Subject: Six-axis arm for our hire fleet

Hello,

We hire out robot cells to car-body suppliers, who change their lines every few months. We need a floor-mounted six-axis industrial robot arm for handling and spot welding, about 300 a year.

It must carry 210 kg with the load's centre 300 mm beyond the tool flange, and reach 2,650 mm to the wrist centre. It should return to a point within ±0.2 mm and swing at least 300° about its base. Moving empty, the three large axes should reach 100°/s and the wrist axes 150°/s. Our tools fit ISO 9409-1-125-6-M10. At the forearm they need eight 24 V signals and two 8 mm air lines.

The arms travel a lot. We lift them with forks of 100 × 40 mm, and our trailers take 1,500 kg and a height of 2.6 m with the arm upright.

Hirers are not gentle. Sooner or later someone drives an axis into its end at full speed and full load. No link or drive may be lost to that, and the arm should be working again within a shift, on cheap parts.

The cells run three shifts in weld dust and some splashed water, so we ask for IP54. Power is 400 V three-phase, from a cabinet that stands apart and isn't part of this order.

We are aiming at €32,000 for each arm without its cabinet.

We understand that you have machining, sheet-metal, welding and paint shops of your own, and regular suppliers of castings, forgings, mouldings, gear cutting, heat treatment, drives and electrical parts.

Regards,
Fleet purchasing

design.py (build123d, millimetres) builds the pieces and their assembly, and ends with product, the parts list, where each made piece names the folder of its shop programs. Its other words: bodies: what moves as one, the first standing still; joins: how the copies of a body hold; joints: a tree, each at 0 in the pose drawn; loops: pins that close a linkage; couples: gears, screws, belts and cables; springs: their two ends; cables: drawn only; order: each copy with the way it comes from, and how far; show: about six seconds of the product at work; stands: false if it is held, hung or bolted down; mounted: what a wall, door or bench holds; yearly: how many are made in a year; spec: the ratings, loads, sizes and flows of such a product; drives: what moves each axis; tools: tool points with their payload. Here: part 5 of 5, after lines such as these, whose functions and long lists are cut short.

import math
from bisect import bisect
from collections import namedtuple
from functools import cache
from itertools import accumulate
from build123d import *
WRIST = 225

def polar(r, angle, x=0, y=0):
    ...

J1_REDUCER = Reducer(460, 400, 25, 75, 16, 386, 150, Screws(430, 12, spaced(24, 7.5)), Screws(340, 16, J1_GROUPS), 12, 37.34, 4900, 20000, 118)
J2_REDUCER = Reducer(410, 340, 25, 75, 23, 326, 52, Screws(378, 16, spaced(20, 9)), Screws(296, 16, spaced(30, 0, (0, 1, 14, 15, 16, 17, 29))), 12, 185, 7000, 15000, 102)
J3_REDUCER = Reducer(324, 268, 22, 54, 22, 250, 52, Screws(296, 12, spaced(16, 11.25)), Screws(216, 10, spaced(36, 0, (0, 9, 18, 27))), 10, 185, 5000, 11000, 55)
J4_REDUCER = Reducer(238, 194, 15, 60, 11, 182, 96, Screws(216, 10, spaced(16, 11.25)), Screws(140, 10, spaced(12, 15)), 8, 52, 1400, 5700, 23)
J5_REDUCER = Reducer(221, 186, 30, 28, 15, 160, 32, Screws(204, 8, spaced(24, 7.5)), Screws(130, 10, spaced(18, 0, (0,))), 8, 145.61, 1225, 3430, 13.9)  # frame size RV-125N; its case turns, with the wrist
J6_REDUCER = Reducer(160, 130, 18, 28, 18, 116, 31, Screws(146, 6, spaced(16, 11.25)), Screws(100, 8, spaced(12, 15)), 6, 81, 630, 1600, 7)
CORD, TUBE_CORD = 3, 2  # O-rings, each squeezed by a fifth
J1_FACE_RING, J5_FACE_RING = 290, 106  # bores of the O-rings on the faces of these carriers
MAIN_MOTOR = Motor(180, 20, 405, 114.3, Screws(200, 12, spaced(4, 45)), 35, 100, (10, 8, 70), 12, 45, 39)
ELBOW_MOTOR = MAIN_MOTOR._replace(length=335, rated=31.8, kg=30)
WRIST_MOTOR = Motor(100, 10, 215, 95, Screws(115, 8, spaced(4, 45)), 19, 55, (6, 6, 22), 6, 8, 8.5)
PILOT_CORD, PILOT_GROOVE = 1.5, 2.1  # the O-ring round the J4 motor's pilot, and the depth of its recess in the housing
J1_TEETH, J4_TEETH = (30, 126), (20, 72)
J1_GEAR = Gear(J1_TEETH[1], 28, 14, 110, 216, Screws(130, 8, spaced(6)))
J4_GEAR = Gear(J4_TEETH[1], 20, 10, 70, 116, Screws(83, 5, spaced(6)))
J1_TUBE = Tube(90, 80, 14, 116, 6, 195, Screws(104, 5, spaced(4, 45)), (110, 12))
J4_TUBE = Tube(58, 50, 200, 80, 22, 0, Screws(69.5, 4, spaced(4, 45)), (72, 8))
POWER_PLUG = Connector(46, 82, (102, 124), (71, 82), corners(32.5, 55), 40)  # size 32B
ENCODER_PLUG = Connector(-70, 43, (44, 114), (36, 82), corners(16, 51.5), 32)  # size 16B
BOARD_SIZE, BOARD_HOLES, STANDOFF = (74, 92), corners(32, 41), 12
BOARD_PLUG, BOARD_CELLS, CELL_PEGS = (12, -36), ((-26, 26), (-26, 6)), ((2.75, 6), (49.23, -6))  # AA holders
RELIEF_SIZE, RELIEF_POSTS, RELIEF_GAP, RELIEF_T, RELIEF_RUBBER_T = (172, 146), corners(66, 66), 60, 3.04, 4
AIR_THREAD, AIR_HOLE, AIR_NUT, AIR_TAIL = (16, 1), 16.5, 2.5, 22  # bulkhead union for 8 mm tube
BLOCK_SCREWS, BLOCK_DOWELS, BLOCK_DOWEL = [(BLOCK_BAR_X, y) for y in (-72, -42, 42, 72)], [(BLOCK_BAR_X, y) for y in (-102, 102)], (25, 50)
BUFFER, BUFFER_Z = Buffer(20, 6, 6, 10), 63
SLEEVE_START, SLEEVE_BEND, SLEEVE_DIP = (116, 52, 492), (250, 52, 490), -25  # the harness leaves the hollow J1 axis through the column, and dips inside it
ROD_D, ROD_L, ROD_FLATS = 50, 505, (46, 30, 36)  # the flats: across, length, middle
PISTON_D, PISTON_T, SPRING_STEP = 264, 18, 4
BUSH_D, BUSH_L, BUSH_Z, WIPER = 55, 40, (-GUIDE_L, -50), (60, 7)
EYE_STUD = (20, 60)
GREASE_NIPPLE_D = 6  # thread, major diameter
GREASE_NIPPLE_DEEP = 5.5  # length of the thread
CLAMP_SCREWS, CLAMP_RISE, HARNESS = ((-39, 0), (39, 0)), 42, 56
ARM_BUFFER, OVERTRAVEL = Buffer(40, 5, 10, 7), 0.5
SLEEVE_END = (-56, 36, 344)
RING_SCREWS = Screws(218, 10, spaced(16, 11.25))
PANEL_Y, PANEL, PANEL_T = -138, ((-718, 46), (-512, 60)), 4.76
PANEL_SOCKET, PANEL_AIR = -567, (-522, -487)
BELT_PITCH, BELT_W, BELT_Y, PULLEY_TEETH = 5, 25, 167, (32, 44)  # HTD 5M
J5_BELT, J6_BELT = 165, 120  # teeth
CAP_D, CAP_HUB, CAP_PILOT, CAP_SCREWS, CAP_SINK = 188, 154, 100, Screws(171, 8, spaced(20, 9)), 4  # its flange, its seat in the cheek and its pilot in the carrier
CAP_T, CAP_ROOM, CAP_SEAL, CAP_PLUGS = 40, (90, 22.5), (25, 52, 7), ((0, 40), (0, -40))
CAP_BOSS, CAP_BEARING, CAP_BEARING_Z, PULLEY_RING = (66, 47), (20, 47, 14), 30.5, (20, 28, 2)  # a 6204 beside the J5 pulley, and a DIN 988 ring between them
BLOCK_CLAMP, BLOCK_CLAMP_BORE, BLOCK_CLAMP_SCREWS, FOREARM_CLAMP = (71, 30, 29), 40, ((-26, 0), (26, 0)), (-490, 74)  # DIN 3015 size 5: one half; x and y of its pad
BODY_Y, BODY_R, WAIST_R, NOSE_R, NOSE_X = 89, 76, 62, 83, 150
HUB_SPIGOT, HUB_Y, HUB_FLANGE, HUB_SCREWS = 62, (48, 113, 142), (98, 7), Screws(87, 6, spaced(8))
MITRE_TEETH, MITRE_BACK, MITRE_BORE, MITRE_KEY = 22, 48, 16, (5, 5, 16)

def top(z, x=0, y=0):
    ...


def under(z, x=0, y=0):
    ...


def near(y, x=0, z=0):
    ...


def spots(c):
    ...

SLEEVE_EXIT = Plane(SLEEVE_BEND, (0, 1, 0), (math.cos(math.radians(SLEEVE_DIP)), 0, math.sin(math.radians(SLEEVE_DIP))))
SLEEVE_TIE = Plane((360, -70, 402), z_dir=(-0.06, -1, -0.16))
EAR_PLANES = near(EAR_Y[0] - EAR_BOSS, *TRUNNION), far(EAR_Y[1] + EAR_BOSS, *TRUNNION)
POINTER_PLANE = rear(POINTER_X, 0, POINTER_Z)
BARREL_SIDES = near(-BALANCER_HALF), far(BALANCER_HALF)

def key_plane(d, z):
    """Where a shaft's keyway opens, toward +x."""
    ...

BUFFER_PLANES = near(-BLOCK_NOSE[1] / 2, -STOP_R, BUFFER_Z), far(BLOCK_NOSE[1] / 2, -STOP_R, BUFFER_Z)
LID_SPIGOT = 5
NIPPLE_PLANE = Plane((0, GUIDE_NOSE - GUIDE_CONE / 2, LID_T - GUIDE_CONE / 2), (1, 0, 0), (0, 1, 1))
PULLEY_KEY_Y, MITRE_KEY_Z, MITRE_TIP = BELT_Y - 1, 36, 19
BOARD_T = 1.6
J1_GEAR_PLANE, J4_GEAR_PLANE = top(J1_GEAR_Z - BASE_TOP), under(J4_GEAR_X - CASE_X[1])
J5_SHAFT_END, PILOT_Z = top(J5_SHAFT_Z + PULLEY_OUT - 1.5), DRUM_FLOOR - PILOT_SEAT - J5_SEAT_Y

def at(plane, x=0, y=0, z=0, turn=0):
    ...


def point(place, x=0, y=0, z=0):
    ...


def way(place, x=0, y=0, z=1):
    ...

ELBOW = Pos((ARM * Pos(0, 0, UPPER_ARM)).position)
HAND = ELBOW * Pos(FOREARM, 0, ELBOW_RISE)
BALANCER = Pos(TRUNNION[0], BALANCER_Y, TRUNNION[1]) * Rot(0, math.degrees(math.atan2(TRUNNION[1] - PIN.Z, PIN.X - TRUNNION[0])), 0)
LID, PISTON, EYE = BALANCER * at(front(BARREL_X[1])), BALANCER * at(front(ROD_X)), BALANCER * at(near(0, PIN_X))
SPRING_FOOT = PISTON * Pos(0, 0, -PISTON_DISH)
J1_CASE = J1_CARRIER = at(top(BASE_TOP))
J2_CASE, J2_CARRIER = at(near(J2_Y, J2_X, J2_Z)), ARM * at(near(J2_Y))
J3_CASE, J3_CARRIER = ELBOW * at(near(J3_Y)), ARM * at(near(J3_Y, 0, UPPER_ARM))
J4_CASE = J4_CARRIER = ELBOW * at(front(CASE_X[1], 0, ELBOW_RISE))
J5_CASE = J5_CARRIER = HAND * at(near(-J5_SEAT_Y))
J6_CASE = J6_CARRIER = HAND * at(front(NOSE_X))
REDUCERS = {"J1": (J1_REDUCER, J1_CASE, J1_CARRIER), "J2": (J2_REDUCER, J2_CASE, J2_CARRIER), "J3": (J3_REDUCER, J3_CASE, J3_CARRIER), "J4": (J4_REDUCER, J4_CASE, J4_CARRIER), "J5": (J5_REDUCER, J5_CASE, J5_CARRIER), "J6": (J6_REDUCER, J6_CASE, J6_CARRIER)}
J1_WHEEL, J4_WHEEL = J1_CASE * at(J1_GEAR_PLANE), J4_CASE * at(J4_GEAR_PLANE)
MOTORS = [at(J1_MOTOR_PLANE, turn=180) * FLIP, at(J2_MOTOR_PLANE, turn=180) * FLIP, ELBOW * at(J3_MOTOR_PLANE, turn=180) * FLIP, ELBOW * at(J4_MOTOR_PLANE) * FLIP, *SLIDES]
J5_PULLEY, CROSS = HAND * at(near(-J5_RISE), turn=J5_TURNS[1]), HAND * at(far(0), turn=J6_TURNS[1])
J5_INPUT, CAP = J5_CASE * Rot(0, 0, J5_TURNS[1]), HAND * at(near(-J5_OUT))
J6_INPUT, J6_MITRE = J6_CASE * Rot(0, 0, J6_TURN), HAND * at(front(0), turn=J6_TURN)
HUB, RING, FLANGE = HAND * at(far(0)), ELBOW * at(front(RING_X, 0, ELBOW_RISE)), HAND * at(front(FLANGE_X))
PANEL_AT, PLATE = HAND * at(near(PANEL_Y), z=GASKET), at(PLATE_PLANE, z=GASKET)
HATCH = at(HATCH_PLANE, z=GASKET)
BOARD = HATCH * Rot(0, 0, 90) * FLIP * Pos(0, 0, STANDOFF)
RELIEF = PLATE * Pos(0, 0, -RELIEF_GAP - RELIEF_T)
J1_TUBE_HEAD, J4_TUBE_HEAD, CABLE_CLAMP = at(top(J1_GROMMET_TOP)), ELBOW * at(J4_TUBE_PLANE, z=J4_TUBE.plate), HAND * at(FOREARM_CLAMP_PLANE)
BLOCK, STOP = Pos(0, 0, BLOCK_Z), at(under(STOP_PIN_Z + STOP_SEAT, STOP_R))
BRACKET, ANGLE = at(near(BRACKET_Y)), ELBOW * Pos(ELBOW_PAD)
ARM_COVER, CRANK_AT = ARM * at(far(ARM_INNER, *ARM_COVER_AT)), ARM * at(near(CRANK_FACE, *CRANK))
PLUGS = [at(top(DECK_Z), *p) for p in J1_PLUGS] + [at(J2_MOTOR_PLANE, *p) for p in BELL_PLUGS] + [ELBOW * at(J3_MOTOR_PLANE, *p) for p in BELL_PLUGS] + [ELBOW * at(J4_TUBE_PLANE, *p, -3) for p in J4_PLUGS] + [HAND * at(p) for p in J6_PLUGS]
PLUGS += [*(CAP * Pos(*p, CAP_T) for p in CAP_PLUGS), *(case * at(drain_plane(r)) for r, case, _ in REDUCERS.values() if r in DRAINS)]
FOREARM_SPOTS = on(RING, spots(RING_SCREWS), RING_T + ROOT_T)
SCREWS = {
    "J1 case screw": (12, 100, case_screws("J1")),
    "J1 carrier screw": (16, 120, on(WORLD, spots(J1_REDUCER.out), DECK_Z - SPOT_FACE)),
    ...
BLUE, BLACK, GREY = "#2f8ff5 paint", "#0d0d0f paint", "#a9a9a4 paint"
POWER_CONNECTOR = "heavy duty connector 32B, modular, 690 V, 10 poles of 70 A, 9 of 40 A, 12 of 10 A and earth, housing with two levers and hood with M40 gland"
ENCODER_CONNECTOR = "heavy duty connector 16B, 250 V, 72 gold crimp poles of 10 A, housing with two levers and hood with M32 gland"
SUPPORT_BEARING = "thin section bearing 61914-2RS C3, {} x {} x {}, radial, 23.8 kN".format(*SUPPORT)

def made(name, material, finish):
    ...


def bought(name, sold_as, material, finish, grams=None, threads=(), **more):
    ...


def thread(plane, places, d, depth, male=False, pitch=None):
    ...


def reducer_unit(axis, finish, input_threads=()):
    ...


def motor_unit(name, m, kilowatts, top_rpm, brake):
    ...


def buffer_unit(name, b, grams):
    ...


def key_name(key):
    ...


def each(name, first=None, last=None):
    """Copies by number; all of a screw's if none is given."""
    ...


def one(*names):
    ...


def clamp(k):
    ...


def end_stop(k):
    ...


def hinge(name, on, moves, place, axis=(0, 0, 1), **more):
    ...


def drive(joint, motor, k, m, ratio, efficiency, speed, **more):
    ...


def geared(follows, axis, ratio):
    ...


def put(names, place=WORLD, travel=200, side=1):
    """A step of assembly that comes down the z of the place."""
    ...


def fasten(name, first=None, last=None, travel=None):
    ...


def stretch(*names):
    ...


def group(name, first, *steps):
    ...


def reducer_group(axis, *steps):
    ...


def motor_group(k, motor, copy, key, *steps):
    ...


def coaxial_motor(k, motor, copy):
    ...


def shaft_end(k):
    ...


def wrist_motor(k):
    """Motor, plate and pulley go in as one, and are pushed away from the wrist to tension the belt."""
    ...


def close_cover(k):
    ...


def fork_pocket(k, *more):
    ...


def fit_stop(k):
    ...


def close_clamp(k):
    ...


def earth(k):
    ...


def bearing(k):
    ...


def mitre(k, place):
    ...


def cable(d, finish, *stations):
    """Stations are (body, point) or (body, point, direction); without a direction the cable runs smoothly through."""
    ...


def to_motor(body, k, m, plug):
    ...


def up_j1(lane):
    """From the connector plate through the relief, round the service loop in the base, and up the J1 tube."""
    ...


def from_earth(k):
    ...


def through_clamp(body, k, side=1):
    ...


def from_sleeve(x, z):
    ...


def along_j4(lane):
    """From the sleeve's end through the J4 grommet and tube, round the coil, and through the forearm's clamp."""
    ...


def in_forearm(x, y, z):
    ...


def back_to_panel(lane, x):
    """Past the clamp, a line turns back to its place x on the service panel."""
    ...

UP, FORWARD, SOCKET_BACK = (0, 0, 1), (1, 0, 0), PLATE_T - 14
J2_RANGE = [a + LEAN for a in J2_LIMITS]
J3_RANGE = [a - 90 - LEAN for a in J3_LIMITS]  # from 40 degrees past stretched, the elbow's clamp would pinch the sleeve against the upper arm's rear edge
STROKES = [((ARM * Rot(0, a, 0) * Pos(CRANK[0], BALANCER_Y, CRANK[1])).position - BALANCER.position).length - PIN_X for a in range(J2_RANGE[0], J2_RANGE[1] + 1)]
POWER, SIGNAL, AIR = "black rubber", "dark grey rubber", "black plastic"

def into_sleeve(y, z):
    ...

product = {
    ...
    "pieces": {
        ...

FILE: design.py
        # The shop grinds no teeth, so the spur gears are finish-hobbed in quenched and tempered bar and then nitrided, which needs no quench.
        # At peak torque their flanks bear 840 MPa (J1) and 630 (J4) of 1000
        **made("J1 centre gear", "alloy steel 42CrMo4", "steel"),
        **made("J1 pinion", "alloy steel 42CrMo4", "steel"),
        **made("J4 centre gear", "alloy steel 42CrMo4", "steel"),
        **made("J4 pinion", "alloy steel 42CrMo4", "steel"),
        **made("Pinion washer", "alloy steel 42CrMo4", "blackened steel"),
        **made("Shaft washer", "alloy steel 42CrMo4", "blackened steel"),
        **made("J1 cable tube", "steel C45", "blackened steel"),
        **made("J4 cable tube", "steel C45", "blackened steel"),
        **made("J1 tube bush", "acetal (POM)", "black plastic"),
        **made("J4 tube bush", "acetal (POM)", "black plastic"),
        **made("J4 ring", "steel C45", BLUE),
        **made("J5 reducer cap", "aluminium 6061-T6", "aluminium"),
        **made("Support hub", "steel C45", "blackened steel"),
        **made("Bearing retainer", "steel C45", "blackened steel"),
        **made("Cross shaft", "alloy steel 42CrMo4", "steel"),
        **made("Tool flange", "alloy steel 42CrMo4", BLUE),
        **made("J5 motor plate", "mild steel S235", "zinc steel"),
        **made("J6 motor plate", "mild steel S235", "zinc steel"),
        **made("Tension block", "mild steel S235", "zinc steel"),
        **made("Connector plate", "mild steel S235", BLACK),
        **made("Battery hatch", "mild steel S235", BLACK),
        **made("Service panel", "aluminium 5052-H32", BLACK),
        **made("Arm cover", "steel DC01", BLUE),
        **made("Harness bracket", "mild steel S235", BLACK),
        **made("Bracket stay", "mild steel S235", BLACK),
        **made("Elbow bracket", "mild steel S235", BLACK),
        **made("Fork pad", "mild steel S235", BLACK),
        **made("Fork loop", "mild steel S235", BLACK),
        **made("Fork rail", "mild steel S235", BLACK),
        **made("Connector gasket", "rubber NBR", "black rubber"),
        **made("Hatch gasket", "rubber NBR", "black rubber"),
        **made("J5 cover gasket", "rubber NBR", "black rubber"),
        **made("J6 cover gasket", "rubber NBR", "black rubber"),
        **made("Panel gasket", "rubber NBR", "black rubber"),
        **made("J1 grommet", "rubber NBR", "black rubber"),
        **made("J4 grommet", "rubber NBR", "black rubber"),
        **made("Clamp insert", "rubber NBR", "black rubber"),
        **made("J1 grommet ring", "mild steel S235", "zinc steel"),
        **made("Grommet ring", "mild steel S235", "zinc steel"),
        **made("Relief plate", "mild steel S235", "zinc steel"),
        **made("Relief rubber", "rubber NBR", "black rubber"),
        **made("Battery board", "FR4", "green"),
        **made("J2 rear crush tube", "mild steel S235", BLACK),
        **made("J2 front crush tube", "mild steel S235", BLACK),
        **made("J3 crush tube", "mild steel S235", BLACK),
        **made("Crush cap", "alloy steel 42CrMo4", "blackened steel"),
        **reducer_unit("J1", BLACK, thread(J1_GEAR_PLANE, spots(J1_GEAR.screws), 8, 18)),
        **reducer_unit("J2", BLUE),
        **reducer_unit("J3", BLUE),
        **reducer_unit("J4", BLUE, thread(J4_GEAR_PLANE, spots(J4_GEAR.screws), 5, 12)),
        **reducer_unit("J5", BLUE, thread(J5_SHAFT_END, [(0, 0)], 6, 15)),
        **reducer_unit("J6", BLUE),
        **motor_unit("Main motor", MAIN_MOTOR, 9.4, 3600, 72),
        **motor_unit("Elbow motor", ELBOW_MOTOR, 6.7, 4000, 72),
        **motor_unit("Wrist motor", WRIST_MOTOR, 2.5, 6000, 12),
        **bought("Main key", key_name(MAIN_MOTOR.key), "steel C45", "steel"),
        **bought("Wrist key", key_name(WRIST_MOTOR.key), "steel C45", "steel"),
        **bought("Mitre key", key_name(MITRE_KEY), "steel C45", "steel"),
        **bought("Stop dowel", "hardened dowel pin ISO8734 {} m6 x {}".format(*BLOCK_DOWEL), "bearing steel 100Cr6", "steel"),
        **bought("Mitre gear", "mitre gear module 2, 22 teeth, hardened, bore 16, keyway", "case-hardening steel 16MnCr5", "blackened steel", None, thread(key_plane(32, MITRE_KEY_Z), [(0, 0)], 5, 5.7)),
        **bought("Motor pulley", "timing pulley HTD 5M, 32 teeth, 25 mm belt, bore 19, keyway", "steel C45", "blackened steel"),
        **bought("Driven pulley", "timing pulley HTD 5M, 44 teeth, 25 mm belt, bore 19, keyway", "steel C45", "blackened steel"),
        **bought("J5 belt", f"toothed belt HTD {BELT_PITCH * J5_BELT}-5M-{BELT_W}, {J5_BELT} teeth", "rubber", "black rubber", 70),
        **bought("J6 belt", f"toothed belt HTD {BELT_PITCH * J6_BELT}-5M-{BELT_W}, {J6_BELT} teeth", "rubber", "black rubber", 51),
        **{f"Bearing {ring} ring": {"bought": "BEARING 6205"} for ring in ("inner", "outer")},
        **{f"Cap bearing {ring} ring": {"bought": "BEARING 6204"} for ring in ("inner", "outer")},  # sealed, 2RS
        **{f"Pilot bearing {ring} ring": {"bought": "BEARING 6002"} for ring in ("inner", "outer")},
        **bought("Pulley ring", "shim ring {} x {} x {}, steel, DIN 988".format(*PULLEY_RING), "spring steel", "steel"),
        **bought("Support bearing inner ring", SUPPORT_BEARING, "bearing steel 100Cr6", "steel", 130),
        **bought("Support bearing outer ring", SUPPORT_BEARING, "bearing steel 100Cr6", "steel", 210),
        **bought("Eye bearing inner ring", "spherical roller bearing 22208, sealed, 40 x 80 x 28, 96 kN", "bearing steel 100Cr6", "steel", 180),
        **bought("Eye bearing outer ring", "spherical roller bearing 22208, sealed, 40 x 80 x 28, 96 kN", "bearing steel 100Cr6", "steel", 350),
        **bought("Trunnion bush", "wrapped composite bush 50 x 55 x 25", "phosphor bronze", "bronze"),
        **bought("Rod bush", f"wrapped composite bush {ROD_D} x {BUSH_D} x {BUSH_L}", "phosphor bronze", "bronze"),
        **bought("Rod wiper", "rod wiper seal {} x {} x {}, polyurethane in a steel case".format(ROD_D, *WIPER), "rubber", "black rubber", 18),
        **bought("Grease nipple", "grease nipple M6, DIN 71412 A, straight", "zinc steel", "zinc steel", 3.1, thread(under(-GREASE_NIPPLE_DEEP), [(0, 0)], GREASE_NIPPLE_D, GREASE_NIPPLE_DEEP, True)),
        **bought("Eye stud", "threaded stud DIN976 B M{} x {}, class 12.9".format(*EYE_STUD), "alloy steel 42CrMo4", "blackened steel", None, thread(top(0), [(0, 0)], *EYE_STUD, True)),
        **bought("J5 cap seal", "rotary shaft seal {} x {} x {}, type A, nbr".format(*CAP_SEAL), "rubber NBR", "black rubber"),
        **bought("Shaft seal", "rotary shaft seal 25 x 52 x 7, type A, nbr", "rubber NBR", "black rubber"),
        **bought("J1 tube seal", "rotary shaft seal {} x {} x {}, type A, nbr".format(J1_TUBE.d, *J1_TUBE.seal), "rubber NBR", "black rubber"),
        **bought("J4 tube seal", "rotary shaft seal {} x {} x {}, type A, nbr".format(J4_TUBE.d, *J4_TUBE.seal), "rubber NBR", "black rubber"),
        **bought("J1 face O-ring", f"ORING {J1_FACE_RING}x{CORD}", "rubber NBR", "black rubber"),
        **bought("J5 face O-ring", f"ORING {J5_FACE_RING}x{TUBE_CORD}", "rubber NBR", "black rubber"),
        **bought("J5 cap O-ring", f"ORING {CAP_HUB - 1.6 * TUBE_CORD:g}x{TUBE_CORD}", "rubber NBR", "black rubber"),
        **bought("Hub O-ring", f"ORING {HUB_SPIGOT - 1.6 * TUBE_CORD:g}x{TUBE_CORD}", "rubber NBR", "black rubber"),
        **bought("Circlip", "external circlip DIN471 25 x 1.2", "spring steel", "blackened steel", flexible=True),
        **bought("J1 tube O-ring", f"ORING {J1_TUBE.d - 1.6 * TUBE_CORD:g}x{TUBE_CORD}", "rubber NBR", "black rubber"),
        **bought("J4 tube O-ring", f"ORING {J4_TUBE.d - 1.6 * TUBE_CORD:g}x{TUBE_CORD}", "rubber NBR", "black rubber"),
        **bought("Main motor O-ring", f"ORING {MAIN_MOTOR.pilot + 2.7:g}x{TUBE_CORD}", "rubber NBR", "black rubber"),
        **bought("J4 motor O-ring", f"ORING {WRIST_MOTOR.pilot}x{PILOT_CORD}", "rubber NBR", "black rubber"),
        **bought("Grease plug", "taper screw plug DIN906 M10x1, hexagon socket 5", "steel C45", "blackened steel", None, thread(top(0), [(0, 0)], 10, 8, True, 1)),
        **buffer_unit("Buffer", BUFFER, 8),
        **buffer_unit("Arm buffer", ARM_BUFFER, 24),
        **bought("Base socket", POWER_CONNECTOR, "aluminium A380", GREY, 780),
        **bought("Base plug", POWER_CONNECTOR, "aluminium A380", GREY, 950),
        **bought("Encoder socket", ENCODER_CONNECTOR, "aluminium A380", GREY, 330),
        **bought("Encoder plug", ENCODER_CONNECTOR, "aluminium A380", GREY, 420),
        **bought("Signal socket", "circular flange socket, 12 poles, 24 V 2 A, IP65", "aluminium 6061-T6", "dark grey paint", 45),
        **bought("Air fitting", "bulkhead push-in union M16x1, 8 mm tube at both ends, 10 bar", "brass C360", "chrome", 28, thread(top(0), [(0, 0)], AIR_THREAD[0], AIR_TAIL - 6, True, AIR_THREAD[1])),
        **bought("Air nut", "hex lock nut M16x1, 19 across flats, 2.5 high", "brass C360", "chrome", 2.6, thread(top(AIR_NUT), [(0, 0)], AIR_THREAD[0], AIR_NUT, False, AIR_THREAD[1])),
        **bought("Earth lug", "insulated cable lug DIN46237 6-6, for 4 to 6 mm2", "copper", "tin", 2),
        **bought("Earth washer", "serrated lock washer DIN6798 A 6.4", "spring steel", "zinc steel"),
        **bought("Clamp saddle", "conduit clamp 54 mm, polyamide, two halves", "PA6", "black plastic", 90),
        **bought("Clamp cap", "conduit clamp 54 mm, polyamide, two halves", "PA6", "black plastic", 55),
        **bought("Cable clamp", f"pipe clamp half DIN3015 size 5, {BLOCK_CLAMP_BORE} mm, polyamide", "PA6", "black plastic", 30),
        **bought("Standoff", "hexagon standoff M3 x 12, male and female", "brass C360", "brass", 2, thread(top(0), [(0, 0)], 3, 4.5, True) + thread(top(STANDOFF), [(0, 0)], 3, 7.5)),
        **bought("Relief post", "hexagon standoff M4 x 60, male and female", "free-cutting steel 11SMnPb30", "zinc steel", 20, thread(top(0), [(0, 0)], 4, 6, True) + thread(top(RELIEF_GAP), [(0, 0)], 4, 10)),
        "Slide washer": {"bought": "ISO7089 M8"},
        "Forearm washer": {"bought": "ISO7089 M10", "finish": BLUE},  # hardened, 300 HV: a screw's 28 kN press the aluminium with 130 MPa
        "Jack screw": {"bought": "ISO4026 M8x12", "finish": BLUE},
        "Tension screw": {"bought": "ISO4026 M5x25"},
        "Mitre set screw": {"bought": "ISO4026 M5x6"},
        # Screws that stand on the blue links are painted over with them.
        **{name: {"bought": f"ISO4762 M{m}x{length}", "finish": BLUE if name.split()[0] in ("Shoulder", "Elbow", "Trunnion", "Crank", "Forearm", "Arm") and "bracket" not in name or name in ("J4 case screw", "J5 case screw", "J6 case screw") else "blackened steel"} for name, (m, length, _) in SCREWS.items()},
    },
    "bodies": {
        "base": ["Base-1"],
        "turntable": [
            *one("Turntable", "J1 reducer carrier", "J1 dowel", "J1 cable tube", "J1 tube O-ring", "J1 grommet", "J1 face O-ring", "Stop pin", "J2 reducer case", "J2 O-ring", "J2 dowel-2", "Harness bracket"), *each("J1 carrier screw"), *each("J1 tube screw"), *each("Stop pin screw"),
            *each("Fork pad", 1, 4), *each("Fork loop", 1, 4), *each("Fork rail", 1, 4), *each("Fork screw"), *each("Main motor", 1, 2), *each("Main motor O-ring", 1, 2), *each("Main motor screw", 1, 8),
            *each("J2 case screw"), *each("Trunnion", 1, 2), *each("Trunnion screw"), *each("Jack screw", 1, 4), *each("Bracket screw"), *clamp(1), *each("Grease plug", 1, 4),
            *one("J1 grommet ring", "J1 tube bush", "Zero pointer", "Bracket stay", "Grease plug-14"), *each("J1 grommet screw"), *each("Pointer screw"), *each("Stay screw"),
        ],
        "J1 input": [*one("J1 reducer input", "J1 centre gear", "J1 tube seal"), *each("J1 gear screw")],
        "J1 rotor": one("Main motor rotor", "Main key", "J1 pinion", "Pinion washer", "J1 pinion screw"),
        "J2 rotor": one("Main motor rotor-2", "Main key-2", "J2 reducer input", "J2 input screw"),
        "barrel": [*one("Balancer barrel", "Balancer lid", "Spring seat", "Rod guide", "Rod wiper", "Grease nipple"), *each("Rod bush", 1, 2), *each("Trunnion bush", 1, 2), *each("Lid screw"), *each("Guide screw")],
        "rod": one("Balancer rod", "Piston", "Piston screw", "Eye stud", "Rod eye", "Eye bearing outer ring", "Outer spring", "Middle spring", "Inner spring"),
        "upper arm": [
            *one("Upper arm", "Arm cover", "J2 reducer carrier", "J2 dowel", "J3 reducer carrier", "J3 dowel", "Crank pin", "Eye spacer", "Eye bearing inner ring"),
            *each("Shoulder screw"), *each("Elbow screw"), *each("Crank screw"), *each("Arm cover screw"), *clamp(2), *clamp(3), *end_stop(1), *end_stop(2), *end_stop(3),
        ],
        "elbow": [
            *one("Elbow housing", "J3 reducer case", "J3 O-ring", "Elbow motor", "Main motor O-ring-3", "J4 reducer case", "J4 O-ring", "Wrist motor", "J4 motor O-ring", "J4 cable tube", "J4 tube O-ring", "J4 grommet", "Elbow bracket"),
            *one("J3 dowel-2", "J4 dowel-2", "Grommet ring"), *each("J3 case screw"), *each("Main motor screw", 9, 12), *each("J4 case screw"), *each("J4 motor screw"), *each("J4 tube screw"), *each("Elbow bracket screw"), *clamp(4), *each("Grease plug", 5, 8),
            "J4 tube bush-1", *each("J4 grommet screw"), *each("Grease plug", 15, 16), *end_stop(4),
        ],
        "J3 rotor": one("Elbow motor rotor", "Main key-3", "J3 reducer input", "J3 input screw"),
        "J4 input": [*one("J4 reducer input", "J4 centre gear", "J4 tube seal"), *each("J4 gear screw")],
        "J4 rotor": one("Wrist motor rotor", "Wrist key", "J4 pinion", "Shaft washer", "Shaft end screw"),
        "forearm": [
            *one("Forearm", "J4 ring", "J4 reducer carrier", "J4 dowel", "J5 reducer carrier", "J5 face O-ring", "Support bearing outer ring", "Bearing retainer", "J5 belt", "J6 belt", "Panel gasket", "Service panel", "Signal socket"),
            *one("J4 dowel-3", "J5 dowel", "J5 dowel-3", "J5 reducer cap", "J5 cap seal", "J5 cap O-ring"), *each("Grease plug", 11, 12), *each("Cable clamp", 1, 2), *each("Cable clamp screw"),
            *one("Cap bearing outer ring", "Clamp insert"), *each("Forearm washer", 1, len(FOREARM_SPOTS)),
            *each("Ring screw"), *each("Forearm screw"), *each("J5 carrier screw"), *each("J5 cap screw"), *each("Retainer screw"), *each("Panel screw"), *each("Signal socket screw"), *each("Air fitting", 1, 2), *each("Air nut", 1, 2),
            *each("Wrist motor", 2, 3), *each("Wrist motor screw"), *one("J5 motor plate", "J6 motor plate"), *each("Slide washer", 1, 8), *each("Slide screw"), *each("Tension block", 1, 2), *each("Tension screw", 1, 2), *each("Tension block screw"),
            *one("J5 cover gasket", "J6 cover gasket", "J5 belt cover", "J6 belt cover"), *each("Cover screw"),
        ],
        "J5 rotor": one("Wrist motor rotor-2", "Wrist key-2", "Motor pulley", "Shaft washer-2", "Shaft end screw-2"),
        "J5 input": one("J5 reducer input", "Wrist key-4", "Driven pulley", "Shaft washer-4", "Shaft end screw-4", "Cap bearing inner ring", "Pilot bearing inner ring", "Pulley ring"),
        "J6 rotor": one("Wrist motor rotor-3", "Wrist key-3", "Motor pulley-2", "Shaft washer-3", "Shaft end screw-3"),
        "wrist": [
            *one("Wrist body", "J5 reducer case", "J5 dowel-2", "Support hub", "Support bearing inner ring", "Shaft seal", "J6 reducer case", "J6 O-ring", "J6 dowel-2", "Hub O-ring", "J5 O-ring"), *each("Grease plug", 9, 10),
            *each("J5 case screw"), *each("Hub screw"), *each("Bearing outer ring", 1, 3), *each("J6 case screw"), *one("Pilot bearing outer ring", "Grease plug-17"),
        ],
        "cross shaft": [*one("Cross shaft", "Circlip", "Mitre gear", "Mitre key", "Mitre set screw", "Wrist key-5", "Driven pulley-2", "Shaft washer-5", "Shaft end screw-5"), *each("Bearing inner ring", 1, 2)],
        "J6 input": one("J6 reducer input", "Bearing inner ring-3", "Mitre gear-2", "Mitre key-2", "Mitre set screw-2"),
        "flange": [*one("Tool flange", "J6 reducer carrier", "J6 dowel"), *each("Flange screw")],
    },
    "joins": [
        *([f"{axis} dowel-{k}", f"{axis} reducer {part}-1", "press"] for axis in REDUCERS for k, part in enumerate(("carrier", "case"), 1) if (axis, part) != ("J5", "carrier")),
        *([f"J5 dowel-{k}", "J5 reducer cap-1", "press"] for k in (1, 3)),
        ["J4 dowel-3", "J4 ring-1", "press"],
        *([f"Trunnion bush-{k}", "Balancer barrel-1", "press"] for k in (1, 2)),
        *([name, "Rod guide-1", "press"] for name in one("Rod bush", "Rod bush-2", "Rod wiper")),
        ["Eye spacer-1", "Upper arm-1", "press"],
        *([f"Crush cap-{k}", end_stop(k)[0], "press"] for k in range(1, 5)),
        ["J1 grommet-1", "Turntable-1", "press"],
        ["J4 grommet-1", "J4 cable tube-1", "press"],
        *([f"{axis} tube bush-1", f"{axis} cable tube-1", "press"] for axis in ("J1", "J4")),
        *([f"Stop dowel-{k}", "Base-1", "press"] for k in (1, 2)),
        *([f"{name} bearing inner ring-1", "J5 reducer input-1", "press"] for name in ("Cap", "Pilot")),
        *(["Clamp insert-1", f"Cable clamp-{k}", "clamp"] for k in (1, 2)),
        ["J5 cap seal-1", "J5 reducer cap-1", "press"],
        *([f"{axis} tube seal-1", f"{axis} reducer input-1", "press"] for axis in ("J1", "J4")),
        *([f"Relief rubber-{k}", "Relief plate-1", "glue"] for k in (1, 2)),
        ["Eye bearing outer ring-1", "Rod eye-1", "press"],
        ["Support bearing inner ring-1", "Support hub-1", "press"],
        ["Shaft seal-1", "Support hub-1", "press"],
        *([f"Bearing inner ring-{k}", "Cross shaft-1", "press"] for k in (1, 2)),
        ["Bearing inner ring-3", "J6 reducer input-1", "press"],
        # MIG fillets
        *([f"Fork loop-{k}", f"Fork pad-{k}", "weld"] for k in range(1, 5)),
        *([f"Fork rail-{a}", f"Fork loop-{b}", "weld"] for pair in ((1, 2), (3, 4)) for a in pair for b in pair),
        ["Bracket stay-1", "Fork loop-2", "weld"],
    ],
    "joints": [
        # Ranges count from the pose as drawn, and are the controller's; it also keeps the forearm off the balancer and the base.
        # Just past either end of J1 the stop pin meets a buffer; just past those of J2 and J3 a crush tube's buffer meets a lug or a dog.
        hinge("J1", "base", "turntable", J1_CASE, range=[-170, 170]),
        hinge("J2", "turntable", "upper arm", J2_CASE, (0, 0, -1), range=J2_RANGE),
        hinge("J3", "upper arm", "elbow", J3_CASE, (0, 0, -1), range=J3_RANGE),
        hinge("J4", "elbow", "forearm", J4_CASE, range=[-360, 360]),
        hinge("J5", "forearm", "wrist", J5_CASE, (0, 0, -1), range=[-125, 125]),
        hinge("J6", "wrist", "flange", J6_CASE, range=[-360, 360]),
        hinge("J1 input", "turntable", "J1 input", J1_WHEEL),
        hinge("J1 motor", "turntable", "J1 rotor", MOTORS[0], (0, 0, -1)),
        hinge("J2 motor", "turntable", "J2 rotor", MOTORS[1], (0, 0, -1)),
        hinge("J3 motor", "elbow", "J3 rotor", MOTORS[2], (0, 0, -1)),
        hinge("J4 input", "elbow", "J4 input", J4_CASE),
        hinge("J4 motor", "elbow", "J4 rotor", MOTORS[3]),
        hinge("J5 input", "wrist", "J5 input", J5_CASE, (0, 0, -1)),
        hinge("J5 motor", "forearm", "J5 rotor", MOTORS[4], (0, 0, -1)),
        hinge("J6 input", "wrist", "J6 input", J6_CASE),
        hinge("cross shaft", "wrist", "cross shaft", HUB * Pos(0, 0, BODY_Y)),
        hinge("J6 motor", "forearm", "J6 rotor", MOTORS[5]),
        hinge("balancer swing", "turntable", "barrel", BALANCER, (0, 1, 0)),
        {"name": "balancer stroke", "type": "slide", "on": "barrel", "moves": "rod", "at": point(LID), "axis": way(LID), "range": [math.floor(min(STROKES)), math.ceil(max(STROKES))]},
    ],
    "loops": [{"between": ["rod", "upper arm"], "at": point(EYE), "axis": [0, 1, 0]}],
    "couples": [
        geared("J1 input", "J1", -J1_REDUCER.ratio),
        {"follows": "J1 motor", "drive": "J1 input", "ratio": -J1_TEETH[1] / J1_TEETH[0], "between": one("J1 pinion", "J1 centre gear")},
        geared("J2 motor", "J2", J2_REDUCER.ratio),
        geared("J3 motor", "J3", -J3_REDUCER.ratio),
        geared("J4 input", "J4", J4_REDUCER.ratio),
        {"follows": "J4 motor", "drive": "J4 input", "ratio": -J4_TEETH[1] / J4_TEETH[0], "between": one("J4 pinion", "J4 centre gear")},
        geared("J5 input", "J5", -J5_REDUCER.ratio),
        {"follows": "J5 motor", "drive": "J5 input", "between": one("Motor pulley", "Driven pulley"), "belt": "J5 belt-1"},
        geared("J6 input", "J6", J6_REDUCER.ratio),
        {"follows": "cross shaft", "drive": "J6 input", "ratio": -1, "between": one("Mitre gear", "Mitre gear-2")},
        {"follows": "J6 motor", "drive": "cross shaft", "between": one("Motor pulley-2", "Driven pulley-2"), "belt": "J6 belt-1"},
    ],
    "drives": [
        drive("J1", "Main motor", 1, MAIN_MOTOR, J1_REDUCER.ratio * J1_TEETH[1] / J1_TEETH[0], 0.8, 125),
        # With the load's centre 300 beyond the flange, the balancer (7200 N m at full lean) leaves the J2 drive about 6000 at most.
        drive("J2", "Main motor", 2, MAIN_MOTOR, J2_REDUCER.ratio, 0.85, 113),
        drive("J3", "Elbow motor", 1, ELBOW_MOTOR, J3_REDUCER.ratio, 0.85, 125),
        # That load asks 1110 N m of J4 and J5, and tilts the main bearing of J4 with 3860.
        drive("J4", "Wrist motor", 1, WRIST_MOTOR, J4_REDUCER.ratio * J4_TEETH[1] / J4_TEETH[0], 0.82, 180),
        drive("J5", "Wrist motor", 2, WRIST_MOTOR, (J5_REDUCER.ratio - 1) * PULLEY_TEETH[1] / PULLEY_TEETH[0], 0.82, 175),  # one turn less, as the case is the output
        drive("J6", "Wrist motor", 3, WRIST_MOTOR, J6_REDUCER.ratio * PULLEY_TEETH[1] / PULLEY_TEETH[0], 0.8, 260, **{"with": "J5"}),
    ],
    "tools": [{"on": "Tool flange-1", "at": point(HAND, WRIST), "payload_kg": 210}],

    # The springs ride with the rod, between the piston and the spring seat. Their maker coils them hot, and also tempers, grinds, peens and presets them
    "springs": [{"copy": f"{name} spring-1", "from": ["rod", point(SPRING_FOOT, 0, 0, k * SPRING_STEP)], "to": ["barrel", point(LID, 0, 0, -LID_SPIGOT - k * SPRING_STEP)]} for k, name in enumerate(("Outer", "Middle", "Inner"))],
    # The cabinet, with the six drives, the brake contactors and the two-channel stop circuit that cuts both, stands apart; its cables end at the two base plugs.
    # Each drive has its own fuses, limits its motor's current, and stops it when the winding's thermal protector opens (two cores in the encoder cable).
    # Rails:  400 V three-phase from each drive, power plug: J1 and J2 25 A (63 A peak, 6 mm2), J3 20 A (50 A, 6 mm2), J4 to J6 7.5 A (19 A, 1.5 mm2).
    #         The motors are wound for 109, 96 and 65 V at 1000 rpm: 380 V at most at the axes' top speeds, which they reach lightly loaded.
    #         Earth, power plug: a 6 mm2 lead each to the connector plate and the base, and a core in each power cable to its motor's case and link.
    #         24 V from the brake contactors, power plug: two cores in each motor's power cable, 1.2 A for J1 to J3, 0.6 A for J4 to J6.
    #         5 V, 0.15 A and a serial pair from each drive, encoder plug: each motor's encoder cable.
    #         3.6 V, under 1 mA from the battery board, through its 100 mA fuse: two cores in each encoder cable, which keep the turn counts.
    #         24 V, 2 A and ten user signals, encoder plug: the forearm's socket. Two air lines, 6 bar, run from the base to the forearm's panel.
    # J3 to J6, the user signals and the air share the grey sleeve. What passes J4 is torsion cable for 360 degrees a metre: with its coil, it is free for 1.12 m between grommet and clamp.
    "cables": [
        cable(17, POWER, *up_j1(0), ("turntable", (-58, 38, 505)), ("turntable", (-112, 120, 535)), to_motor("turntable", 1, MAIN_MOTOR, 0)),
        cable(8, SIGNAL, *up_j1(1), ("turntable", (-46, 48, 540)), ("turntable", (-108, 84, 640)), ("turntable", (-116, 140, 740)), to_motor("turntable", 1, MAIN_MOTOR, 1)),
        cable(17, POWER, *up_j1(2), ("turntable", (26, 42, 570)), ("turntable", (100, 58, 690)), ("turntable", (166, 140, 742)), to_motor("turntable", 2, MAIN_MOTOR, 0)),
        cable(8, SIGNAL, *up_j1(3), ("turntable", (4, 44, 590)), ("turntable", (94, 60, 740)), ("turntable", (150, 160, 790)), ("turntable", (166, 300, 790)), to_motor("turntable", 2, MAIN_MOTOR, 1)),
        # The next two are bundles, of four power cables and of five signal cables, which part again at the elbow
        cable(26, POWER, *up_j1(4), into_sleeve(-4, -12)),
        cable(18, SIGNAL, *up_j1(5), into_sleeve(-10, 12)),
        *(cable(8, AIR, *up_j1(lane), into_sleeve(*spot)) for lane, spot in enumerate(((6, 18), (15, 8)), 6)),
        cable(4, "black rubber", ("base", point(BOARD, *BOARD_PLUG, BOARD_T + 6), way(BOARD)), ("base", (90, 170, 90)), ("base", (20, 100, 50)), ("base", (-240, 130, 70)), ("base", point(PLATE, -106, -10, -64)), ("base", point(PLATE, ENCODER_PLUG.x - 11, 17, SOCKET_BACK), way(PLATE))),
        cable(4, "yellow rubber", from_earth(1), ("base", point(PLATE, 46, -58, -26)), ("base", point(PLATE, POWER_PLUG.x + 22, -34, SOCKET_BACK), way(PLATE))),
        # The base's earth lead has a loop, which lets the connector plate come 300 out.
        cable(4, "yellow rubber", from_earth(2), ("base", (-200, -104, 184)), ("base", (-156, -106, 156)), ("base", (-200, -108, 132)), ("base", (-340, -102, 150)), ("base", point(RELIEF, 92, 44)), ("base", point(PLATE, 60, 46, -30)), ("base", point(PLATE, POWER_PLUG.x - 18, 34, SOCKET_BACK), way(PLATE))),
        cable(
            HARNESS, "#9b9c98 fabric", into_sleeve(0, 0), ("turntable", (200, *SLEEVE_START[1:]), FORWARD), ("turntable", point(at(SLEEVE_EXIT), z=62), way(at(SLEEVE_EXIT))), ("turntable", (358, 14, 424)), ("turntable", point(at(SLEEVE_TIE)), way(at(SLEEVE_TIE))), ("turntable", (340, -200, 394)), ("turntable", (298, -270, 426)), ("turntable", (254, -362, 490)),  # over the fork pocket's mouth
            *through_clamp("turntable", 1),
            ("turntable", (338, -410, 640)), ("upper arm", (440, -400, 664)), ("upper arm", (522, -385, 722)), ("upper arm", (462, -365, 828)), ("upper arm", (352, -345, 928)), *through_clamp("upper arm", 2),
            ("upper arm", (158, -322, 1232)), ("upper arm", (88, -312, 1388)), *through_clamp("upper arm", 3), ("upper arm", (-64, -292, 1718)), ("upper arm", (-156, -284, 1761)), ("upper arm", (-222, -270, 1812)),
            ("upper arm", (-250, -245, 1875)), ("upper arm", (-228, -214, 1940), (0.5, 0.36, 0.79)), *through_clamp("elbow", 4), from_sleeve(0, 0),  # the 660 between these two clamps swing free as J3 turns
        ),
        cable(6, "black plastic", *(("elbow", point(ELBOW * Pos(SLEEVE_END) * at(near(-4 - a / 60)), *polar(HARNESS / 2 + 3, a))) for a in range(20, 411, 30))),  # the tie that shuts the sleeve's end
        cable(4, "black plastic", *(("turntable", point(at(SLEEVE_TIE, z=a / 90), *polar(HARNESS / 2 + 2, a))) for a in range(20, 411, 30))),  # and the one at its lowest bend
        cable(17, POWER, from_sleeve(-16, 4), ("elbow", point(ELBOW, -84, 140, 300)), ("elbow", point(ELBOW, -100, 164, 170)), ("elbow", point(ELBOW, -130, 130, 40)), to_motor("elbow", 3, ELBOW_MOTOR, 0)),
        cable(8, SIGNAL, from_sleeve(-4, 20), ("elbow", point(ELBOW, -70, 160, 320)), ("elbow", point(ELBOW, -96, 210, 170)), ("elbow", point(ELBOW, -124, 260, 30)), to_motor("elbow", 3, ELBOW_MOTOR, 1)),
        *(cable(d, finish, from_sleeve(-14, z), ("elbow", point(ELBOW, -96, 76 + 30 * plug, 318)), to_motor("elbow", 4, WRIST_MOTOR, plug)) for d, finish, plug, z in ((10, POWER, 0, -12), (7, SIGNAL, 1, 16))),
        cable(10, POWER, *along_j4(0), in_forearm(-420, 64, 36), in_forearm(-366, 74, 62), to_motor("forearm", 5, WRIST_MOTOR, 0)),
        cable(7, SIGNAL, *along_j4(1), in_forearm(-420, 48, 44), in_forearm(-340, 62, 72), to_motor("forearm", 5, WRIST_MOTOR, 1)),
        cable(10, POWER, *along_j4(2), in_forearm(-410, 12, -54), in_forearm(-330, -52, -64), in_forearm(-256, -92, -62), to_motor("forearm", 6, WRIST_MOTOR, 0)),
        cable(7, SIGNAL, *along_j4(3), in_forearm(-410, 30, -60), in_forearm(-320, -36, -76), in_forearm(-226, -84, -72), to_motor("forearm", 6, WRIST_MOTOR, 1)),
        cable(9, "black rubber", *back_to_panel(4, PANEL_SOCKET), ("forearm", point(PANEL_AT, PANEL_SOCKET, 0, PANEL_T - 14), (0, -1, 0))),
        *(cable(8, AIR, *back_to_panel(lane, x), ("forearm", point(PANEL_AT, x, 0, PANEL_T - 6), (0, -1, 0))) for lane, x in enumerate(PANEL_AIR, 5)),
    ],
    "order": [
        {"put": ["Base-1"]},
        put(each("Stop dowel", 1, 2), travel=40), put(["Stop block"]), fasten("Stop block screw"), *(put([f"Buffer-{k}"], BLOCK * at(p), 30) for k, p in enumerate(BUFFER_PLANES, 1)),
        reducer_group("J1", put(["J1 centre gear"], J1_WHEEL, 40), fasten("J1 gear screw"), put(["J1 tube seal"], J1_CASE, 20, -1), put(["J1 face O-ring"], J1_CASE, 80)), put(["@J1 reducer"]), fasten("J1 case screw"),
        group("J1 tube", ["J1 cable tube"], stretch("J1 tube O-ring"), put(["J1 tube bush"], travel=20, side=-1)),
        group("turntable", ["Turntable"], put(["Stop pin"], STOP, 80), fasten("Stop pin screw"), put(["@J1 tube"], travel=120, side=-1), fasten("J1 tube screw", travel=200)),
        put(["@turntable"], travel=300), fasten("J1 carrier screw"), put(["Zero pointer"], at(POINTER_PLANE), 20), fasten("Pointer screw"),
        motor_group(1, "Main motor", 1, "Main key", put(["Main motor O-ring"], MOTORS[0], 120), put(["J1 pinion"], MOTORS[0], 120), put(["Pinion washer"], MOTORS[0], 20), fasten("J1 pinion screw")),
        put(["@J1 motor"], travel=700), fasten("Main motor screw", 1, 4), {"put": each("Grease plug", 1, 2), "path": [[0, 0, 40], [-50, 0, 0], [0, 0, 560]]},
        reducer_group("J2"), put(["@J2 reducer"], J2_CASE, 500), fasten("J2 case screw"),
        coaxial_motor(2, "Main motor", 2), put(["@J2 motor"], MOTORS[1], 420, -1), fasten("Main motor screw", 5, 8), put(each("Grease plug", 3, 4), PLUGS[2], 20),
        group("upper arm", ["Upper arm"], put(["Arm cover"], ARM_COVER, 40), fasten("Arm cover screw"), *fit_stop(1), *fit_stop(2), *fit_stop(3)),
        {"put": ["@upper arm"], "path": [[0, -30, 0], [400, 0, 300]]}, fasten("Shoulder screw"),
        # The eye is tightened on its stud to 400 N m, with threadlocker: 100 kN of preload against the springs' 30.
        # The spring pack is closed in a press. A split sleeve between guide and eye then holds the rod out until the crank pin is in
        group("rod guide", ["Rod guide"], put(["Rod bush"], LID, 50, -1), put(["Rod bush-2"], LID, 80), put(["Rod wiper"], LID, 20), put(["Grease nipple"], LID * at(NIPPLE_PLANE), 20)),
        group("spring seat", ["Spring seat"], put(["@rod guide"], LID), fasten("Guide screw")),
        group("eye", ["Rod eye"], put(["Eye bearing outer ring", "Eye bearing inner ring"], EYE, 50), put(["Eye stud"], LID, 50, -1)),
        group(
            "spring pack", ["Balancer rod"], put(["@eye"], LID, 60), put(["@spring seat"], LID, 560, -1),
            *(put([f"{name} spring"], LID, 560, -1) for name in ("Inner", "Middle", "Outer")), put(["Piston"], PISTON, 40, -1), fasten("Piston screw"),
        ),
        group(
            "balancer", ["Balancer barrel"], *(put([f"Trunnion bush-{k}"], BALANCER * at(p), 40) for k, p in enumerate(BARREL_SIDES, 1)),
            put(["@spring pack"], LID, 560), put(["Balancer lid"], LID, 260), fasten("Lid screw"),
        ),
        put(["@balancer"], LID, 700, -1), *(step for k, p in enumerate(EAR_PLANES, 1) for step in (put([f"Trunnion-{k}"], at(p), 120), fasten("Trunnion screw", 8 * k - 7, 8 * k), put(each("Jack screw", 2 * k - 1, 2 * k), at(p), 20))),
        {"put": ["Eye spacer-1"], "path": [[0, 44, 0], [-40, 0, 0], [0, 0, 460]]}, put(["Crank pin"], CRANK_AT, 180), fasten("Crank screw"),
        reducer_group("J3"), reducer_group("J4", put(["J4 centre gear"], J4_WHEEL, 40), fasten("J4 gear screw"), put(["J4 tube seal"], J4_CASE, 20)),
        coaxial_motor(3, "Elbow motor", 1),
        motor_group(4, "Wrist motor", 1, "Wrist key", put(["J4 motor O-ring"], MOTORS[3], 70), put(["J4 pinion"], MOTORS[3], 70), *shaft_end(1)),
        group("J4 tube", ["J4 cable tube"], stretch("J4 tube O-ring"), put(["J4 tube bush"], J4_CASE, 20)),
        group(
            "elbow", ["Elbow housing"], put(["@J3 reducer"], J3_CASE, 220), fasten("J3 case screw"), put(["@J4 reducer"], J4_CASE), fasten("J4 case screw"),
            put(["@J4 tube"], J4_CASE, 420, -1), fasten("J4 tube screw", travel=40), *(put([f"Grease plug-{k}"], PLUGS[k - 1], 20) for k in range(5, 9)), put(["@J4 motor"], MOTORS[3], 360, -1), fasten("J4 motor screw"),
            put(["@J3 motor"], MOTORS[2], 320, -1), fasten("Main motor screw", 9, 12), put(["J4 ring"], RING, 60), fasten("Ring screw"), put(["J4 dowel-3"], RING, 30), put(["Elbow bracket"]), fasten("Elbow bracket screw"), *fit_stop(4),
        ),
        put(["@elbow"], J3_CASE, 100, -1), fasten("Elbow screw"),
        reducer_group("J6", put(bearing(3), J6_CASE, 60, -1), *mitre(2, J6_MITRE)),
        reducer_group("J5", put(["J5 face O-ring"], J5_CARRIER, 20)),
        group(
            "wrist", ["Wrist body"], put(["@J5 reducer"], J5_CASE, 80), fasten("J5 case screw"), put(["@J6 reducer"], J6_CASE), fasten("J6 case screw"),
            put(["Tool flange"], FLANGE, 40), fasten("Flange screw"), *(put([f"Grease plug-{k}"], PLUGS[k - 1], 20) for k in (9, 10)),
        ),
        group("cross shaft", ["Cross shaft"], put(bearing(1), HUB, 60, -1), *mitre(1, CROSS)),
        group(
            "support hub", ["Support hub"], put(["@cross shaft"], HUB, 160, -1), put(bearing(2), HUB, 90), put(["Circlip"], HUB, 70), put(["Shaft seal"], HUB, 60),
            put(["Wrist key-5"], CROSS * Rot(0, 90, 0), 30), stretch("Hub O-ring"),
        ),
        group("J5 input", ["J5 reducer input"], put(["Pilot bearing inner ring", "Pilot bearing outer ring"], J5_CASE, 20, -1)),
        group(
            "J5 cap", ["J5 reducer cap"], put(["J5 dowel"], CAP, 30, -1), put(["J5 dowel-3"], CAP, 30), put(["Cap bearing inner ring", "Cap bearing outer ring"], CAP, 60, -1), put(["J5 cap seal"], CAP, 40, -1),
            put(each("Grease plug", 11, 12), CAP, 20), stretch("J5 cap O-ring"),
        ),
        group(
            "service panel", ["Service panel"], put(["Signal socket"], PANEL_AT, 30), fasten("Signal socket screw"), put(each("Air fitting", 1, 2), PANEL_AT, 30), put(each("Air nut", 1, 2), PANEL_AT, 30, -1),
        ),
        put(["Forearm"], RING, 100), *({"put": [f"Forearm {part}-{k}"], "path": [way(RING, 0, 0, 40), way(RING, *polar(120, a), 0)]} for k, a in enumerate(RING_SCREWS.angles, 1) for part in ("washer", "screw")),
        put(["@wrist"], J6_CASE, 260), put(["@J5 input"], CAP, 180), put(["@J5 cap"], CAP, 100), fasten("J5 carrier screw"), fasten("J5 cap screw"), put(["Pulley ring"], CAP, 40), put(["Wrist key-4"], J5_PULLEY * Rot(0, 90, 0), 30),
        put(["@support hub"], HUB), fasten("Hub screw", travel=110), put(["Support bearing inner ring", "Support bearing outer ring"], HUB, 90), put(["Bearing retainer"], HUB, 90), fasten("Retainer screw"),
        *wrist_motor(5), *wrist_motor(6),
        *fork_pocket(1, put(["Bracket stay"], travel=20)), *fork_pocket(2), put(["Harness bracket"], BRACKET, 100), fasten("Bracket screw"), fasten("Stay screw"),
        # The harness is made up and tested on the bench with its relief and connector plate. Its motor ends are then drawn in through the base, one plug
        # after the other, while both tubes, the forearm and the belt rooms are still open; the earth lead goes onto the base before the plate shuts it.
        group("relief", ["Relief plate"], put(["Relief rubber"], PLATE, 20, -1), put(["Relief rubber-2"], PLATE, 20)),
        group(
            "connector plate", ["Connector plate"], put(each("Air fitting", 3, 4), PLATE, 30), put(each("Air nut", 3, 4), PLATE, 30, -1), put(["Base socket"], PLATE, 40), put(["Encoder socket"], PLATE, 40), fasten("Socket screw"), *earth(1),
            put(each("Relief post", 1, 4), PLATE, 20, -1), put(["@relief"], PLATE, 20, -1), fasten("Relief screw"),
        ),
        put(["Connector gasket"], PLATE, 40), *earth(2), put(["@connector plate"], PLATE, 100), fasten("Plate screw"), put(["Base plug"], PLATE, 60), put(["Encoder plug"], PLATE, 60),
        # Then its way is shut, from the base outward: the slit rubbers and the open rings go round the cables from the side.
        *({"put": names, "path": [[0, 0, 60], [0, -110, 0], [-740, 0, 0]]} for names in (one("J1 grommet"), one("J1 grommet ring"), each("J1 grommet screw"))),
        *(step for k in range(1, 5) for step in close_clamp(k)),
        put(["J4 grommet"], J4_TUBE_HEAD), put(["Grommet ring"], J4_TUBE_HEAD), fasten("J4 grommet screw"),
        *({"put": [name], "path": [[0, -25, 0], [-45, 0, 0], [0, -220, 0]]} for name in one("Cable clamp", "Clamp insert", "Cable clamp-2")), fasten("Cable clamp screw", travel=240),
        put(["Panel gasket"], PANEL_AT, 60), put(["@service panel"], PANEL_AT, 80), fasten("Panel screw"), *close_cover(5), *close_cover(6),
        group("hatch", ["Battery hatch"], put(each("Standoff", 1, 4), BOARD, 20), put(["Battery board"], BOARD, 20), fasten("Board screw")),
        put(["Hatch gasket"], HATCH, 40), put(["@hatch"], HATCH, 80), fasten("Hatch screw"),
    ],
    "show": [
        {"move": {"J1": -55, "J2": 45, "J3": -20, "J5": 65}, "seconds": 1.3},
        {"move": {"J2": 68, "J3": -22, "J5": 44, "J6": 90}, "seconds": 0.8},
        {"move": {"J2": 20, "J3": -30, "J5": 100}, "seconds": 0.8},
        {"move": {"J1": 60, "J4": 90, "J5": -60, "J6": -90}, "seconds": 1.4},
        {"move": {"J2": 62, "J3": -12, "J4": 0, "J5": 40}, "seconds": 1},
        {"move": {"J1": 0, "J2": 0, "J3": 0, "J5": 0, "J6": 0}, "seconds": 1.3},
    ],
    "stands": False,
    "mounted": ["Base-1"],
    "spec": {"grams": 1320000, "volts": 400, "ip": 54, "mates": [["Tool flange-1", "PCD 125"]], "loads": [{"on": "Tool flange-1", "newtons": 2060, "way": [0, 0, -1], "at": point(HAND, WRIST)}]},
}
